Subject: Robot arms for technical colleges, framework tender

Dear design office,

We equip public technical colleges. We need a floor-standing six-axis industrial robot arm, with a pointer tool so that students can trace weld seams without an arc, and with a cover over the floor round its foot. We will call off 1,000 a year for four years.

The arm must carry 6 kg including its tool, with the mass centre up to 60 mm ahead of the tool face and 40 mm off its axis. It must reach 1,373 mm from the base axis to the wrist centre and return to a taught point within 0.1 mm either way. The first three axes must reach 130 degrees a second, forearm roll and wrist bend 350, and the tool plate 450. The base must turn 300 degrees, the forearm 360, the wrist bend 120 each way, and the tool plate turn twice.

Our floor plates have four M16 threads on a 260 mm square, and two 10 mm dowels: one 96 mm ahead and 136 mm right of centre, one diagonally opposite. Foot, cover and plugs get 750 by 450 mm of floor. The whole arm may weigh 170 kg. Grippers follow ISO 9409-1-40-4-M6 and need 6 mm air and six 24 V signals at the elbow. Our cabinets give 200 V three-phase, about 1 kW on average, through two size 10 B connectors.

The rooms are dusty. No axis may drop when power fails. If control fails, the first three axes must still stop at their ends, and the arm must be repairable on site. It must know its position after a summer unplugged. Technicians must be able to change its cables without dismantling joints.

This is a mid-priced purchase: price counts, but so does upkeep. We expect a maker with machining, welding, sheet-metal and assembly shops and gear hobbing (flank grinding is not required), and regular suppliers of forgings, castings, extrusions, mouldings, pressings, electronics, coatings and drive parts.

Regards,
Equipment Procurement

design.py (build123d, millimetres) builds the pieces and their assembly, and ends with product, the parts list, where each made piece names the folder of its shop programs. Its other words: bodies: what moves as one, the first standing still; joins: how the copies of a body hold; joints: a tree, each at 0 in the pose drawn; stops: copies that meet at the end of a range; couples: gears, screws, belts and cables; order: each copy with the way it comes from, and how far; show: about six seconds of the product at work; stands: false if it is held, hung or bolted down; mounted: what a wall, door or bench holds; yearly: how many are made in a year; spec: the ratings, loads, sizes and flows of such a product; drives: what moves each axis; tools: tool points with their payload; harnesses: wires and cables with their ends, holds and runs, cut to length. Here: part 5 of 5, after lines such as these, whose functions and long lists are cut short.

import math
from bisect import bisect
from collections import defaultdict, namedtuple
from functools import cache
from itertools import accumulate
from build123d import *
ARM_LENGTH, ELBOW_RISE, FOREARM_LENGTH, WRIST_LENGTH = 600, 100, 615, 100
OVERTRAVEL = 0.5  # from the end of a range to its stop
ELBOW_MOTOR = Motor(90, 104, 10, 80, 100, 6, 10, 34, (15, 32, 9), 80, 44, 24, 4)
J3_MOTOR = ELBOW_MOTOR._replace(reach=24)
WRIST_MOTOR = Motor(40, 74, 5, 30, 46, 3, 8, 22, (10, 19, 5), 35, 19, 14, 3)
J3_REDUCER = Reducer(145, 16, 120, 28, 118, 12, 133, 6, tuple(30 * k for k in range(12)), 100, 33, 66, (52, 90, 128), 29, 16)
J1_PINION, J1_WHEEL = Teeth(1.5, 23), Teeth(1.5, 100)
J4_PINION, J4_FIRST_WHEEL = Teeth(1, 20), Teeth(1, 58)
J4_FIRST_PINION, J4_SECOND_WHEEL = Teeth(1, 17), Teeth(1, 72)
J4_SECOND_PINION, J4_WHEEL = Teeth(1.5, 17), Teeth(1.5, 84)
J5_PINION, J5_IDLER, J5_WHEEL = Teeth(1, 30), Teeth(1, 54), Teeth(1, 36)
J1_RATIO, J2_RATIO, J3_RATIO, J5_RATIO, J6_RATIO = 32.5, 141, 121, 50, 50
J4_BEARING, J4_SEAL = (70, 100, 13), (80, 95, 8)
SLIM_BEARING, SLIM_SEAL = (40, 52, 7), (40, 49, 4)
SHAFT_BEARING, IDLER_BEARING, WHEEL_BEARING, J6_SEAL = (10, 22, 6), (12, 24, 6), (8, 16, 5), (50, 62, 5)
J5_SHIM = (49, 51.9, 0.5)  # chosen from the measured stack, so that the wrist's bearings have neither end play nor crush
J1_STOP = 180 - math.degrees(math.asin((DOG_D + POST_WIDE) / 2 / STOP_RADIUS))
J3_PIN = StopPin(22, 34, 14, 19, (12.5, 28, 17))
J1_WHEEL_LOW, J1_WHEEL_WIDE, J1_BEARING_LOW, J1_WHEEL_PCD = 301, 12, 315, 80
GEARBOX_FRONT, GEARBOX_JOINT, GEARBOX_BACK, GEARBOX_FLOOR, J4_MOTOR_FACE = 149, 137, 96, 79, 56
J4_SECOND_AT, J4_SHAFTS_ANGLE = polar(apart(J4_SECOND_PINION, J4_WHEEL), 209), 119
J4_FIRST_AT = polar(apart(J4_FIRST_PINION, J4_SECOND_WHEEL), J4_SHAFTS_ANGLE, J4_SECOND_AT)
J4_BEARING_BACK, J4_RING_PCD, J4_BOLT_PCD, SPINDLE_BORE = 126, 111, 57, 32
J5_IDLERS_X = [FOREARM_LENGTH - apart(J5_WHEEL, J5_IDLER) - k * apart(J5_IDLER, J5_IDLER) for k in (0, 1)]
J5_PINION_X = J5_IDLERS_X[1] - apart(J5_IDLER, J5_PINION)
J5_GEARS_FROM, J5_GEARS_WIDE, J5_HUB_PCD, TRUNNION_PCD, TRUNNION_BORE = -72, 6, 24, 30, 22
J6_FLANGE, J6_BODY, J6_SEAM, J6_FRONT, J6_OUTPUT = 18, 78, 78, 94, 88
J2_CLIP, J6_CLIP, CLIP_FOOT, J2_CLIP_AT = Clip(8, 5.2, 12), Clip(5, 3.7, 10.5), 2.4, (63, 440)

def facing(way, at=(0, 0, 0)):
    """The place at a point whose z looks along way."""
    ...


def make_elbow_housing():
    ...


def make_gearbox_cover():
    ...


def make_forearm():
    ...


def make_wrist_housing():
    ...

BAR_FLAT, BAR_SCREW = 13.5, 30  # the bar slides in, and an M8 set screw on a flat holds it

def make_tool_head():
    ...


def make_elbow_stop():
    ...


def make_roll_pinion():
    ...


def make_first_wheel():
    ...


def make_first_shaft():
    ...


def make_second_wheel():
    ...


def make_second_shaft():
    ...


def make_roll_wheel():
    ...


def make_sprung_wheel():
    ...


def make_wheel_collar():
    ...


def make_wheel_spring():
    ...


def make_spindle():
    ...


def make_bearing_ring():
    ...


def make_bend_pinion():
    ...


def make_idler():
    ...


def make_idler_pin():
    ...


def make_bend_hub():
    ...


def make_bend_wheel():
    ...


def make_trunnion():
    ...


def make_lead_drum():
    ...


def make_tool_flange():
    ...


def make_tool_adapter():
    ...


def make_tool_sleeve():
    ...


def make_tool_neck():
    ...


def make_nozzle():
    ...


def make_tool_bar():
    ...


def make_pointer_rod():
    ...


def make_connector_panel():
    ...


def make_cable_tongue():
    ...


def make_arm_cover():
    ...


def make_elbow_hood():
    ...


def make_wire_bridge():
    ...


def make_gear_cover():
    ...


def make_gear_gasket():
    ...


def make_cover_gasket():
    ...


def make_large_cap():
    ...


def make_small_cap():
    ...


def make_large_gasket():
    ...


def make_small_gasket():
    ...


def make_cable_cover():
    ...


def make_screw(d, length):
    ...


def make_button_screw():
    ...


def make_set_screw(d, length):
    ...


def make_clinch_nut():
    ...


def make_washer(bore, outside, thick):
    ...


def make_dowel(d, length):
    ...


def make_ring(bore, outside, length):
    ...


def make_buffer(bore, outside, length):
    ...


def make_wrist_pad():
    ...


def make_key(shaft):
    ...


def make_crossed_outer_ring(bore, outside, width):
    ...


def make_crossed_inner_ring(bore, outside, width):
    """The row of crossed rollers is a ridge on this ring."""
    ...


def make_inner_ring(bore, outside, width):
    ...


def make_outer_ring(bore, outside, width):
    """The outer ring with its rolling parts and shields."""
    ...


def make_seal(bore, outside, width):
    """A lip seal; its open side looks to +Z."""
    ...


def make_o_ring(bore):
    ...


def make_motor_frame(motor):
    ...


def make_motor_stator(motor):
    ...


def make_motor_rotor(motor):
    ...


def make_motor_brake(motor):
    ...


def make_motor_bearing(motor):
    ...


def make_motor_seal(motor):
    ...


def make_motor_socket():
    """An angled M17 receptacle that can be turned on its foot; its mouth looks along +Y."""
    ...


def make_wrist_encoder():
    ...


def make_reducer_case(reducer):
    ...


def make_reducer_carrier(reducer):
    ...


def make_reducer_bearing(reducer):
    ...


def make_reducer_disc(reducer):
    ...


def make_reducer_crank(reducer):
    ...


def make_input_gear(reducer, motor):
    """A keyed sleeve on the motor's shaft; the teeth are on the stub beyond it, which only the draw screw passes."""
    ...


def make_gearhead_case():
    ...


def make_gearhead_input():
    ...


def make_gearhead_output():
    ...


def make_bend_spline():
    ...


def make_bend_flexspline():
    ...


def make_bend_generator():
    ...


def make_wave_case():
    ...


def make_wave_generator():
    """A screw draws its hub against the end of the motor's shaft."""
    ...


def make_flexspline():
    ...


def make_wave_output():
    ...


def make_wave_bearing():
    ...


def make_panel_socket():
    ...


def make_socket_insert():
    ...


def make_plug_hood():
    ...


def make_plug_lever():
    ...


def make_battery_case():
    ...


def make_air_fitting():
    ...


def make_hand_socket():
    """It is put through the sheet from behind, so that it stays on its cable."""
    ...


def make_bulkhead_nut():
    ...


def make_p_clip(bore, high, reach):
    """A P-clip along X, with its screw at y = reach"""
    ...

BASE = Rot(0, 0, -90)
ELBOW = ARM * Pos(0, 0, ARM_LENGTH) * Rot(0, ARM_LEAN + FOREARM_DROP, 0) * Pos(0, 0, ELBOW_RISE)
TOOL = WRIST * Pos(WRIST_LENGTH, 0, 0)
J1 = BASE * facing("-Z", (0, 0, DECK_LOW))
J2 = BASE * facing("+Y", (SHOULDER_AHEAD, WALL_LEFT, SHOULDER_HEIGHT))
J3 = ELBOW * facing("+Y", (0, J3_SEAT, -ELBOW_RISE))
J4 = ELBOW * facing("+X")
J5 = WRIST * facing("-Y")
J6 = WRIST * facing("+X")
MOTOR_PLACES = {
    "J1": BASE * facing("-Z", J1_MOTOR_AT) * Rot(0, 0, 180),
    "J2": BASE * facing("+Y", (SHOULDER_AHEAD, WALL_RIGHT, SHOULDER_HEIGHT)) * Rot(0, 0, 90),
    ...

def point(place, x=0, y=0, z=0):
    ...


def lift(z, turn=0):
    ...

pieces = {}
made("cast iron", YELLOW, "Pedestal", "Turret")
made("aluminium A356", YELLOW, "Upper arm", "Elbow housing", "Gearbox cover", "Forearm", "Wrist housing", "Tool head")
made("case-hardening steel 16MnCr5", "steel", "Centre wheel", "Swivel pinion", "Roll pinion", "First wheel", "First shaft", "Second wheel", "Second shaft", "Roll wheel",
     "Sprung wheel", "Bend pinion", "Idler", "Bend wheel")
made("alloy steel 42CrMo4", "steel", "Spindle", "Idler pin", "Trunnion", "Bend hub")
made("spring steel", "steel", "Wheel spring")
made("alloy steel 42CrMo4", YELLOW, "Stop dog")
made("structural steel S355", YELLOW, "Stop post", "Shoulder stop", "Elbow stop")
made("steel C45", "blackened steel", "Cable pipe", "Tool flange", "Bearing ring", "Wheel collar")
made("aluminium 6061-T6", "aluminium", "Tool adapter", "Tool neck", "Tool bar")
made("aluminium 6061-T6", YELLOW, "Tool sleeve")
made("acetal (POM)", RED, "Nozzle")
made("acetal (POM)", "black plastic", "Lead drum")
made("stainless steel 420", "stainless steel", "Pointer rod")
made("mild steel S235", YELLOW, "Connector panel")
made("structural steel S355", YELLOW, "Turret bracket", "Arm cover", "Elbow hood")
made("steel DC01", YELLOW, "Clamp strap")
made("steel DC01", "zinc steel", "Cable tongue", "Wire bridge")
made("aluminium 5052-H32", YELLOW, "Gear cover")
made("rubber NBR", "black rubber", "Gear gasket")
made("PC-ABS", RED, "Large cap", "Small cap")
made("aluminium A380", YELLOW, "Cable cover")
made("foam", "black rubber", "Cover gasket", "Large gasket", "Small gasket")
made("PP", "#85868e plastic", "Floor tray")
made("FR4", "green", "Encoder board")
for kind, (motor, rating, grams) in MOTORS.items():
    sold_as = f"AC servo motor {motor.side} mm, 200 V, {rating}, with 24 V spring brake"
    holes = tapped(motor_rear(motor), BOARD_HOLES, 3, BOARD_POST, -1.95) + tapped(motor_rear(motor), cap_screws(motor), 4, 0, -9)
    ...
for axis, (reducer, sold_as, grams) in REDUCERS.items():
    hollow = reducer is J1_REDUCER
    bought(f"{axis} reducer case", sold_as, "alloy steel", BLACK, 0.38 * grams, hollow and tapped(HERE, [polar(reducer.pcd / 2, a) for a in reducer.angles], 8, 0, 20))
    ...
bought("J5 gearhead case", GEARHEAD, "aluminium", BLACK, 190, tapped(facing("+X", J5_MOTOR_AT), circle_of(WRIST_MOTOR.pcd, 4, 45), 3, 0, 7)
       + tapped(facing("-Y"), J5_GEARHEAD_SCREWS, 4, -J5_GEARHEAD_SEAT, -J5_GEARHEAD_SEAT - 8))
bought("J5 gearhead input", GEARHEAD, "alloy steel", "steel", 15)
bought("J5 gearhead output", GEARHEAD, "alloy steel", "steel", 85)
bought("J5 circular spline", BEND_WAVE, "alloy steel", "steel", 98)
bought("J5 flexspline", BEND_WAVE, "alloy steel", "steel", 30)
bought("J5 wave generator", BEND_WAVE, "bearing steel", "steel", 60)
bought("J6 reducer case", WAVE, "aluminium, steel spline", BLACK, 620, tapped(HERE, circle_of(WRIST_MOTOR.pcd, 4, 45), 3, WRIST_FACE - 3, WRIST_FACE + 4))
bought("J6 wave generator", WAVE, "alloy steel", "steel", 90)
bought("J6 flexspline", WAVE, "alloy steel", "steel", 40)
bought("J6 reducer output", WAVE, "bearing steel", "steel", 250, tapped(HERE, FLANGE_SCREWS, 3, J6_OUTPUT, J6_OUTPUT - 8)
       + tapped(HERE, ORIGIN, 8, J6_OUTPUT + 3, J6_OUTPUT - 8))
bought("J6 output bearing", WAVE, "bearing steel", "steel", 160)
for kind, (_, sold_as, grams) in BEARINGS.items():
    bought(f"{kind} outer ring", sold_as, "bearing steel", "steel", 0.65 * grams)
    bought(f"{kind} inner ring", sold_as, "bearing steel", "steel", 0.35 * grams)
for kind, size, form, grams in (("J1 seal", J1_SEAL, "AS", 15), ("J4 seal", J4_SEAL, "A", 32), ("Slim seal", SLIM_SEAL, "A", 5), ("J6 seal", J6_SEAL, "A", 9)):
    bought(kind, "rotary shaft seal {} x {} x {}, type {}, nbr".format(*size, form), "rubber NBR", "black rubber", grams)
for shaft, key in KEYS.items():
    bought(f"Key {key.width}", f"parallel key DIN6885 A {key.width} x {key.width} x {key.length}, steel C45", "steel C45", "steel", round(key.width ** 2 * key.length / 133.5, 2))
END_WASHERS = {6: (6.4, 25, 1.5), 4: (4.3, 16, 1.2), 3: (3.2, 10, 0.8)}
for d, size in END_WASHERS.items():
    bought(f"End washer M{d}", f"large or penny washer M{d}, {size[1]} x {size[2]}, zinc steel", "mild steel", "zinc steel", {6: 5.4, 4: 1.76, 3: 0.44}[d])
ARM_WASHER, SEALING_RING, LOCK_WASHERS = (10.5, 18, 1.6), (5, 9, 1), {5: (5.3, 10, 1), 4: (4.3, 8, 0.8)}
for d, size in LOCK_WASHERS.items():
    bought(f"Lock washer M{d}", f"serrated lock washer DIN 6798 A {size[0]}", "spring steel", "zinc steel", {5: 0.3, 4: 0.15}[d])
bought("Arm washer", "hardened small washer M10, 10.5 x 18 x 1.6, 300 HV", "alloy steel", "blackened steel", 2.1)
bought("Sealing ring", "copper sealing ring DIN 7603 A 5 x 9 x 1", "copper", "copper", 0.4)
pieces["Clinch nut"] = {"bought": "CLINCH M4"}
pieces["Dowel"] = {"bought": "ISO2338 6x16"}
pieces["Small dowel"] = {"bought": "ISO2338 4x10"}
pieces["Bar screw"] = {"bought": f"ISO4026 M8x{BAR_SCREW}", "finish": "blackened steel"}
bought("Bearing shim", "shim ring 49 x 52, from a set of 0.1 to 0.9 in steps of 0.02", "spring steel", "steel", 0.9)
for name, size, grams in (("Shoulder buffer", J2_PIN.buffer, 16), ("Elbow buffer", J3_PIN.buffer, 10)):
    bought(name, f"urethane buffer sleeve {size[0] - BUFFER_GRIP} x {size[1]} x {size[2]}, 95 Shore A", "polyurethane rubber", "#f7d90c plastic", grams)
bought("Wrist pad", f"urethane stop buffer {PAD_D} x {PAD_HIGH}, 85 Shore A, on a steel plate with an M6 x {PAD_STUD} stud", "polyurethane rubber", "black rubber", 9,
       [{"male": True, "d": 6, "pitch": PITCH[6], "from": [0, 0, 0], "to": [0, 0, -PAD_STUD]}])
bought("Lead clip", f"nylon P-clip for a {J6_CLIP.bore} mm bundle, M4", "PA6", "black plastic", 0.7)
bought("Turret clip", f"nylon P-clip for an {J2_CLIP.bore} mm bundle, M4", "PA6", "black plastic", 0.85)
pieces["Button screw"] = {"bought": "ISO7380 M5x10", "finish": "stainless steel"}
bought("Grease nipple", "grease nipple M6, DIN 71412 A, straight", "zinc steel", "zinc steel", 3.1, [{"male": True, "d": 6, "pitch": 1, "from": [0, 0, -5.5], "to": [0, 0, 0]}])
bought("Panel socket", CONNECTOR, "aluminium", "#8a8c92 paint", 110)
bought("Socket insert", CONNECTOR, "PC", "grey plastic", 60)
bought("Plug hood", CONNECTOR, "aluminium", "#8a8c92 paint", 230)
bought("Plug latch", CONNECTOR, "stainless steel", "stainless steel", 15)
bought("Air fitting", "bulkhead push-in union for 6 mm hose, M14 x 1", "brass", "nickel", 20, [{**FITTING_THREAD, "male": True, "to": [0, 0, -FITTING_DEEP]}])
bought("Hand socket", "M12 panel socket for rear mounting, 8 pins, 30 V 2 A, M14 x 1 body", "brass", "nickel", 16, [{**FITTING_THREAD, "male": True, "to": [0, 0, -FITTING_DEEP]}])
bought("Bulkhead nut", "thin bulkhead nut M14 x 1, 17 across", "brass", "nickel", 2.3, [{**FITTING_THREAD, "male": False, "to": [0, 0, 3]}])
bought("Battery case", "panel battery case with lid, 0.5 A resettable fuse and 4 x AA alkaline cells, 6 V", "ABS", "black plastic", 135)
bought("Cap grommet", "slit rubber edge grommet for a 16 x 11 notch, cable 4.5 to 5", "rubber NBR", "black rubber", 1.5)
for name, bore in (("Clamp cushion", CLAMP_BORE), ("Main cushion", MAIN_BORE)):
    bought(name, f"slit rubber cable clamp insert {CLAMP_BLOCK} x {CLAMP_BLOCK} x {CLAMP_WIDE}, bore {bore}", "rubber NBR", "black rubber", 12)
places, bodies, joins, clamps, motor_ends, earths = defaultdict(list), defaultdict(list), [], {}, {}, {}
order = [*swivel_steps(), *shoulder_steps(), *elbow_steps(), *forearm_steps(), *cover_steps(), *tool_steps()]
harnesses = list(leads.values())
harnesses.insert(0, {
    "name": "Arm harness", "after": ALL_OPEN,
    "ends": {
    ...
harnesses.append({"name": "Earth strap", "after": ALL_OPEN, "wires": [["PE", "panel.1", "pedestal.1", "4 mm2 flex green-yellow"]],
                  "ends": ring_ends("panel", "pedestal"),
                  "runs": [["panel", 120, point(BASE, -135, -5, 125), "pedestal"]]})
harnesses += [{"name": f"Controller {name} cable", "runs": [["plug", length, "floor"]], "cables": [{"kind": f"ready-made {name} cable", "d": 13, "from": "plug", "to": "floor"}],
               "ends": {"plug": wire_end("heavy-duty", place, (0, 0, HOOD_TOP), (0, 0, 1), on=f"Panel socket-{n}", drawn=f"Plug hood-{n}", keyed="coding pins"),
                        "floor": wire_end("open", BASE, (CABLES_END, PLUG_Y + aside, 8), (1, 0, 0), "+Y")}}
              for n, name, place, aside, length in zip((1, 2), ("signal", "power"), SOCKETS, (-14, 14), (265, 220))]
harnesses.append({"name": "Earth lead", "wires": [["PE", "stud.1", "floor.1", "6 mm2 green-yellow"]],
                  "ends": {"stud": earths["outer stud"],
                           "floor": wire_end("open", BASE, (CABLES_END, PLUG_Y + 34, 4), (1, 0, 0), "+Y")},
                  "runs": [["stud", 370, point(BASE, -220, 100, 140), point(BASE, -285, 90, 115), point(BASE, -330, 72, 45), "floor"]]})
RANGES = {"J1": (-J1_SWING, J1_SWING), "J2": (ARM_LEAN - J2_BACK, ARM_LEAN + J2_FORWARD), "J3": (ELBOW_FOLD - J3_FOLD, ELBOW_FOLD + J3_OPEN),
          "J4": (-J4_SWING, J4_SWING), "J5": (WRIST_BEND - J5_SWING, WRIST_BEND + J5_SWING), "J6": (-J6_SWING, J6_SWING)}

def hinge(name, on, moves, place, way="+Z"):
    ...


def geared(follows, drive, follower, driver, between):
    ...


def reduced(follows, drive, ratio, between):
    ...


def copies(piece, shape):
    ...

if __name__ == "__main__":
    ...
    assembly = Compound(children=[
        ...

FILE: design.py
        *copies("O-ring 78", make_o_ring(78)),  # O-ring 78
        *copies("O-ring 46", make_o_ring(46)),  # O-ring 46
        *copies("Arm washer", make_washer(*ARM_WASHER)),  # Arm washer
        *copies("Screw M10x60", make_screw(10, 60)),  # Screw M10x60
        *copies("Screw M8x10", make_screw(8, 10)),  # Screw M8x10
        *copies("Grease plug M8", make_set_screw(8, 8)),  # Grease plug M8
        *copies("Elbow housing", make_elbow_housing()),  # Elbow housing
        *copies("Elbow stop", make_elbow_stop()),  # Elbow stop
        *copies("Elbow buffer", make_buffer(*J3_PIN.buffer)),  # Elbow buffer
        *copies("Slim seal", make_seal(*SLIM_SEAL)),  # Slim seal
        *copies("Slim bearing outer ring", make_outer_ring(*SLIM_BEARING)),  # Slim bearing outer ring
        *copies("Slim bearing inner ring", make_inner_ring(*SLIM_BEARING)),  # Slim bearing inner ring
        *copies("Dowel", make_dowel(6, 16)),  # Dowel
        *copies("O-ring 76", make_o_ring(76)),  # O-ring 76
        *copies("Elbow motor frame", make_motor_frame(ELBOW_MOTOR)),  # Elbow motor frame
        *copies("Elbow motor stator", make_motor_stator(ELBOW_MOTOR)),  # Elbow motor stator
        *copies("Elbow motor brake", make_motor_brake(ELBOW_MOTOR)),  # Elbow motor brake
        *copies("Elbow motor rotor", make_motor_rotor(ELBOW_MOTOR)),  # Elbow motor rotor
        *copies("Elbow motor bearing", make_motor_bearing(ELBOW_MOTOR)),  # Elbow motor bearing
        *copies("Elbow motor seal", make_motor_seal(ELBOW_MOTOR)),  # Elbow motor seal
        *copies("Key 3", make_key(10)),  # Key 3
        *copies("Elbow motor socket", make_motor_socket()),  # Elbow motor socket
        *copies("Roll pinion", make_roll_pinion()),  # Roll pinion
        *copies("End washer M4", make_washer(*END_WASHERS[4])),  # End washer M4
        *copies("Screw M4x10", make_screw(4, 10)),  # Screw M4x10
        *copies("Screw M6x20", make_screw(6, 20)),  # Screw M6x20
        *copies("First shaft", make_first_shaft()),  # First shaft
        *copies("Key 5", make_key(14)),  # Key 5
        *copies("First wheel", make_first_wheel()),  # First wheel
        *copies("Shaft bearing outer ring", make_outer_ring(*SHAFT_BEARING)),  # Shaft bearing outer ring
        *copies("Shaft bearing inner ring", make_inner_ring(*SHAFT_BEARING)),  # Shaft bearing inner ring
        *copies("Second shaft", make_second_shaft()),  # Second shaft
        *copies("Second wheel", make_second_wheel()),  # Second wheel
        *copies("J3 reducer case", make_reducer_case(J3_REDUCER)),  # J3 reducer case
        *copies("J3 reducer carrier", make_reducer_carrier(J3_REDUCER)),  # J3 reducer carrier
        *copies("J3 reducer input", make_input_gear(J3_REDUCER, J3_MOTOR)),  # J3 reducer input
        *copies("J3 reducer main bearing", make_reducer_bearing(J3_REDUCER)),  # J3 reducer main bearing
        *copies("J3 reducer disc", make_reducer_disc(J3_REDUCER)),  # J3 reducer disc
        *copies("J3 reducer crank", make_reducer_crank(J3_REDUCER)),  # J3 reducer crank
        *copies("O-ring 114", make_o_ring(114)),  # O-ring 114
        *copies("Screw M6x30", make_screw(6, 30)),  # Screw M6x30
        *copies("J3 motor frame", make_motor_frame(J3_MOTOR)),  # J3 motor frame
        *copies("J3 motor stator", make_motor_stator(J3_MOTOR)),  # J3 motor stator
        *copies("J3 motor brake", make_motor_brake(J3_MOTOR)),  # J3 motor brake
        *copies("J3 motor rotor", make_motor_rotor(J3_MOTOR)),  # J3 motor rotor
        *copies("J3 motor bearing", make_motor_bearing(J3_MOTOR)),  # J3 motor bearing
        *copies("J3 motor seal", make_motor_seal(J3_MOTOR)),  # J3 motor seal
        *copies("J3 motor socket", make_motor_socket()),  # J3 motor socket
        *copies("Screw M10x55", make_screw(10, 55)),  # Screw M10x55
        *copies("Forearm", make_forearm()),  # Forearm
        *copies("J6 reducer case", make_wave_case()),  # J6 reducer case
        *copies("J6 output bearing", make_wave_bearing()),  # J6 output bearing
        *copies("J6 wave generator", make_wave_generator()),  # J6 wave generator
        *copies("J6 flexspline", make_flexspline()),  # J6 flexspline
        *copies("J6 reducer output", make_wave_output()),  # J6 reducer output
        *copies("J6 seal", make_seal(*J6_SEAL)),  # J6 seal
        *copies("Tool flange", make_tool_flange()),  # Tool flange
        *copies("Screw M3x12", make_screw(3, 12)),  # Screw M3x12
        *copies("Wrist motor frame", make_motor_frame(WRIST_MOTOR)),  # Wrist motor frame
        *copies("Wrist motor stator", make_motor_stator(WRIST_MOTOR)),  # Wrist motor stator
        *copies("Wrist motor brake", make_motor_brake(WRIST_MOTOR)),  # Wrist motor brake
        *copies("Wrist motor rotor", make_motor_rotor(WRIST_MOTOR)),  # Wrist motor rotor
        *copies("Wrist motor bearing", make_motor_bearing(WRIST_MOTOR)),  # Wrist motor bearing
        *copies("Wrist motor seal", make_motor_seal(WRIST_MOTOR)),  # Wrist motor seal
        *copies("Key 2", make_key(8)),  # Key 2
        *copies("Wrist motor encoder", make_wrist_encoder()),  # Wrist motor encoder
        *copies("Screw M3x10", make_screw(3, 10)),  # Screw M3x10
        *copies("Wrist housing", make_wrist_housing()),  # Wrist housing
        *copies("Screw M5x30", make_screw(5, 30)),  # Screw M5x30
        *copies("Bend hub", make_bend_hub()),  # Bend hub
        *copies("Wrist pad", make_wrist_pad()),  # Wrist pad
        *copies("J5 circular spline", make_bend_spline()),  # J5 circular spline
        *copies("J5 flexspline", make_bend_flexspline()),  # J5 flexspline
        *copies("J5 wave generator", make_bend_generator()),  # J5 wave generator
        *copies("Wheel bearing outer ring", make_outer_ring(*WHEEL_BEARING)),  # Wheel bearing outer ring
        *copies("Wheel bearing inner ring", make_inner_ring(*WHEEL_BEARING)),  # Wheel bearing inner ring
        *copies("End washer M3", make_washer(*END_WASHERS[3])),  # End washer M3
        *copies("Bend wheel", make_bend_wheel()),  # Bend wheel
        *copies("Trunnion", make_trunnion()),  # Trunnion
        *copies("Bearing shim", make_ring(*J5_SHIM)),  # Bearing shim
        *copies("Lead drum", make_lead_drum()),  # Lead drum
        *copies("Lead clip", make_p_clip(*J6_CLIP)),  # Lead clip
        *copies("Turret clip", make_p_clip(*J2_CLIP)),  # Turret clip
        *copies("Screw M3x25", make_screw(3, 25)),  # Screw M3x25
        *copies("J5 gearhead case", make_gearhead_case()),  # J5 gearhead case
        *copies("J5 gearhead input", make_gearhead_input()),  # J5 gearhead input
        *copies("J5 gearhead output", make_gearhead_output()),  # J5 gearhead output
        *copies("Screw M4x20", make_screw(4, 20)),  # Screw M4x20
        *copies("Screw M4x30", make_screw(4, 30)),  # Screw M4x30
        *copies("Idler pin", make_idler_pin()),  # Idler pin
        *copies("Idler", make_idler()),  # Idler
        *copies("Idler bearing outer ring", make_outer_ring(*IDLER_BEARING)),  # Idler bearing outer ring
        *copies("Idler bearing inner ring", make_inner_ring(*IDLER_BEARING)),  # Idler bearing inner ring
        *copies("Screw M4x8", make_screw(4, 8)),  # Screw M4x8
        *copies("Bend pinion", make_bend_pinion()),  # Bend pinion
        *copies("Gear gasket", make_gear_gasket()),  # Gear gasket
        *copies("Gear cover", make_gear_cover()),  # Gear cover
        *copies("Screw M4x16", make_screw(4, 16)),  # Screw M4x16
        *copies("Wire bridge", make_wire_bridge()),  # Wire bridge
        *copies("Gearbox cover", make_gearbox_cover()),  # Gearbox cover
        *copies("J4 seal", make_seal(*J4_SEAL)),  # J4 seal
        *copies("J4 bearing outer ring", make_crossed_outer_ring(*J4_BEARING)),  # J4 bearing outer ring
        *copies("J4 bearing inner ring", make_crossed_inner_ring(*J4_BEARING)),  # J4 bearing inner ring
        *copies("Bearing ring", make_bearing_ring()),  # Bearing ring
        *copies("Sealing ring", make_washer(*SEALING_RING)),  # Sealing ring
        *copies("Screw M5x25", make_screw(5, 25)),  # Screw M5x25
        *copies("Screw M6x10", make_screw(6, 10)),  # Screw M6x10
        *copies("Spindle", make_spindle()),  # Spindle
        *copies("Roll wheel", make_roll_wheel()),  # Roll wheel
        *copies("Small dowel", make_dowel(4, 10)),  # Small dowel
        *copies("Wheel spring", make_wheel_spring()),  # Wheel spring
        *copies("Sprung wheel", make_sprung_wheel()),  # Sprung wheel
        *copies("Wheel collar", make_wheel_collar()),  # Wheel collar
        *copies("Screw M6x50", make_screw(6, 50)),  # Screw M6x50
        *copies("Screw M5x16", make_screw(5, 16)),  # Screw M5x16
        *copies("Connector panel", make_connector_panel()),  # Connector panel
        *copies("Cable tongue", make_cable_tongue()),  # Cable tongue
        *copies("Screw M5x8", make_screw(5, 8)),  # Screw M5x8
        *copies("Screw M5x6", make_screw(5, 6)),  # Screw M5x6
        *copies("Screw M5x10", make_screw(5, 10)),  # Screw M5x10
        *copies("Lock washer M5", make_washer(*LOCK_WASHERS[5])),  # Lock washer M5
        *copies("Lock washer M4", make_washer(*LOCK_WASHERS[4])),  # Lock washer M4
        *copies("Air fitting", make_air_fitting()),  # Air fitting
        *copies("Bulkhead nut", make_bulkhead_nut()),  # Bulkhead nut
        *copies("Battery case", make_battery_case()),  # Battery case
        *copies("Panel socket", make_panel_socket()),  # Panel socket
        *copies("Socket insert", make_socket_insert()),  # Socket insert
        *copies("Plug hood", make_plug_hood()),  # Plug hood
        *copies("Plug latch", make_plug_lever()),  # Plug latch
        *copies("Arm cover", make_arm_cover()),  # Arm cover
        *copies("Clinch nut", make_clinch_nut()),  # Clinch nut
        *copies("Screw M8x16", make_screw(8, 16)),  # Screw M8x16
        *copies("Elbow hood", make_elbow_hood()),  # Elbow hood
        *copies("Hand socket", make_hand_socket()),  # Hand socket
        *copies("Large cap", make_large_cap()),  # Large cap
        *copies("Small cap", make_small_cap()),  # Small cap
        *copies("Large gasket", make_large_gasket()),  # Large gasket
        *copies("Small gasket", make_small_gasket()),  # Small gasket
        *copies("Cover gasket", make_cover_gasket()),  # Cover gasket
        *copies("Cable cover", make_cable_cover()),  # Cable cover
        *copies("Screw M4x12", make_screw(4, 12)),  # Screw M4x12
        *copies("Tool adapter", make_tool_adapter()),  # Tool adapter
        *copies("Screw M6x16", make_screw(6, 16)),  # Screw M6x16
        *copies("Tool head", make_tool_head()),  # Tool head
        *copies("Tool bar", make_tool_bar()),  # Tool bar
        *copies("Bar screw", make_set_screw(8, BAR_SCREW)),  # Bar screw
        *copies("Nozzle", make_nozzle()),  # Nozzle
        *copies("Tool neck", make_tool_neck()),  # Tool neck
        *copies("Tool sleeve", make_tool_sleeve()),  # Tool sleeve
        *copies("Pointer rod", make_pointer_rod()),  # Pointer rod
        *copies("Button screw", make_button_screw()),  # Button screw
    ])

product = {
    "name": "Six-axis industrial robot arm",
    "yearly": 1000,

    "pieces": pieces,
    "bodies": dict(bodies),
    # Seals, dowels, clinch nuts and the J1 input's journal are sold with their interference, and drawn at their nominal sizes
    "joins": joins,
    "joints": [
        hinge("J1", "base", "turret", J1, "-Z"),
        hinge("J2", "turret", "upper arm", J2),
        hinge("J3", "upper arm", "elbow", J3, "-Z"),
        hinge("J4", "elbow", "forearm", J4 * lift(J4_BEARING_BACK)),
        hinge("J5", "forearm", "wrist", J5),
        hinge("J6", "wrist", "flange", J6 * lift(J6_OUTPUT)),
        hinge("J1 centre wheel", "turret", "J1 centre wheel", BASE * lift(J1_BEARING_LOW)),
        hinge("J1 rotor", "turret", "J1 rotor", MOTOR_PLACES["J1"], "-Z"),
        hinge("J2 rotor", "turret", "J2 rotor", MOTOR_PLACES["J2"]),
        hinge("J3 rotor", "elbow", "J3 rotor", MOTOR_PLACES["J3"]),
        hinge("J4 second shaft", "elbow", "J4 second shaft", J4 * Pos(*J4_SECOND_AT, GEARBOX_FLOOR)),
        hinge("J4 first shaft", "elbow", "J4 first shaft", J4 * Pos(*J4_FIRST_AT, GEARBOX_FLOOR)),
        hinge("J4 rotor", "elbow", "J4 rotor", MOTOR_PLACES["J4"]),
        *[hinge(name, "forearm", name, ELBOW * facing("-Y", (x, J5_GEARS_FROM, 0)))
          for name, x in zip(("J5 wheel", "J5 idler 1", "J5 idler 2", "J5 pinion"), (FOREARM_LENGTH, *J5_IDLERS_X, J5_PINION_X))],
        hinge("J5 rotor", "forearm", "J5 rotor", MOTOR_PLACES["J5"]),
        hinge("J6 rotor", "wrist", "J6 rotor", MOTOR_PLACES["J6"]),
    ],
    "stops": [*[{"joint": "J1", "at": side * J1_STOP, "between": ["Stop dog-1", "Stop post-1"]} for side in (-1, 1)],
              *[{"joint": joint, "at": RANGES[joint][end] + (2 * end - 1) * OVERTRAVEL, "between": [first, second[end]]}
                for joint, first, *second in (("J2", "Upper arm-1", "Shoulder buffer-2", "Shoulder buffer-1"), ("J3", "Upper arm-1", "Elbow buffer-2", "Elbow buffer-1"),
                                              ("J5", "J6 reducer case-1", "Wrist pad-1", "Wrist pad-2")) for end in (0, 1)]],
    "couples": [
        reduced("J1 centre wheel", "J1", -J1_RATIO, ["J1 reducer input-1", "J1 reducer carrier-1"]),
        geared("J1 rotor", "J1 centre wheel", J1_PINION, J1_WHEEL, ["Swivel pinion-1", "Centre wheel-1"]),
        reduced("J2 rotor", "J2", J2_RATIO, ["J2 reducer input-1", "J2 reducer crank-1"]),
        reduced("J3 rotor", "J3", J3_RATIO, ["J3 reducer input-1", "J3 reducer crank-1"]),
        geared("J4 second shaft", "J4", J4_SECOND_PINION, J4_WHEEL, ["Second shaft-1", "Roll wheel-1"]),
        geared("J4 first shaft", "J4 second shaft", J4_FIRST_PINION, J4_SECOND_WHEEL, ["First shaft-1", "Second wheel-1"]),
        geared("J4 rotor", "J4 first shaft", J4_PINION, J4_FIRST_WHEEL, ["Roll pinion-1", "First wheel-1"]),
        reduced("J5 wheel", "J5", -J5_RATIO, ["J5 wave generator-1", "J5 flexspline-1"]),
        geared("J5 idler 1", "J5 wheel", J5_IDLER, J5_WHEEL, ["Idler-1", "Bend wheel-1"]),
        geared("J5 idler 2", "J5 idler 1", J5_IDLER, J5_IDLER, ["Idler-2", "Idler-1"]),
        geared("J5 pinion", "J5 idler 2", J5_PINION, J5_IDLER, ["Bend pinion-1", "Idler-2"]),
        reduced("J5 rotor", "J5 pinion", 1, ["J5 gearhead input-1", "J5 gearhead output-1"]),
        reduced("J6 rotor", "J6", -J6_RATIO, ["J6 wave generator-1", "J6 flexspline-1"]),
    ],
    # Rated: the motor's torque x ratio x 0.75, or the gearing's own rating where that is less.
    "drives": [{"joint": joint, "by": [f"{kind} stator-{n}", f"{kind} rotor-{n}"], "rated": rated, "peak": peak, "speed": speed, "brake": True}
               for joint, kind, n, rated, peak, speed in (("J1", "J1 motor", 1, 490, 1225, 150), ("J2", "J2 motor", 1, 600, 1500, 160),
                                                          ("J3", "J3 motor", 1, 180, 540, 170), ("J4", "Elbow motor", 1, 45, 90, 400),
                                                          ("J5", "Wrist motor", 2, 21, 45, 400), ("J6", "Wrist motor", 1, 16, 34, 520))],
    "tools": [{"on": "Tool flange-1", "at": point(TOOL), "payload_kg": 6}],
    "harnesses": harnesses,
    # Every screw and plug goes in with thread locker, which also seals it; the gearbox cover and the spindle's flange get liquid gasket.
    # The clamps and grommets are closed after the harness is laid, and the J2 and J3 input gears go in and out on their motors
    "order": order,
    "stands": False,
    "mounted": ["Pedestal-1", "Floor tray-1"],  # the site's four M16 bolts hold the pedestal; the tray only lies on the floor round it
    "show": [{"move": {"J1": -60, "J2": 70, "J3": 65, "J5": -20}, "seconds": 1.3},
             {"move": {"J1": -35, "J2": 90, "J3": 75, "J4": 35, "J5": -10, "J6": 90}, "seconds": 0.9},
             {"move": {"J1": 35, "J4": -35, "J6": -90}, "seconds": 1.4},
             {"move": {"J1": 115, "J2": 55, "J3": 85, "J4": 120, "J5": 110, "J6": 270}, "seconds": 1.4},
             {"move": {"J1": 0, "J2": 0, "J3": 0, "J4": 0, "J5": 0, "J6": 0}, "seconds": 1.5}],
    "spec": {"grams": 142000, "volts": 200, "watts": 1000, "mates": [["Tool flange-1", "PCD 40"]]},
}
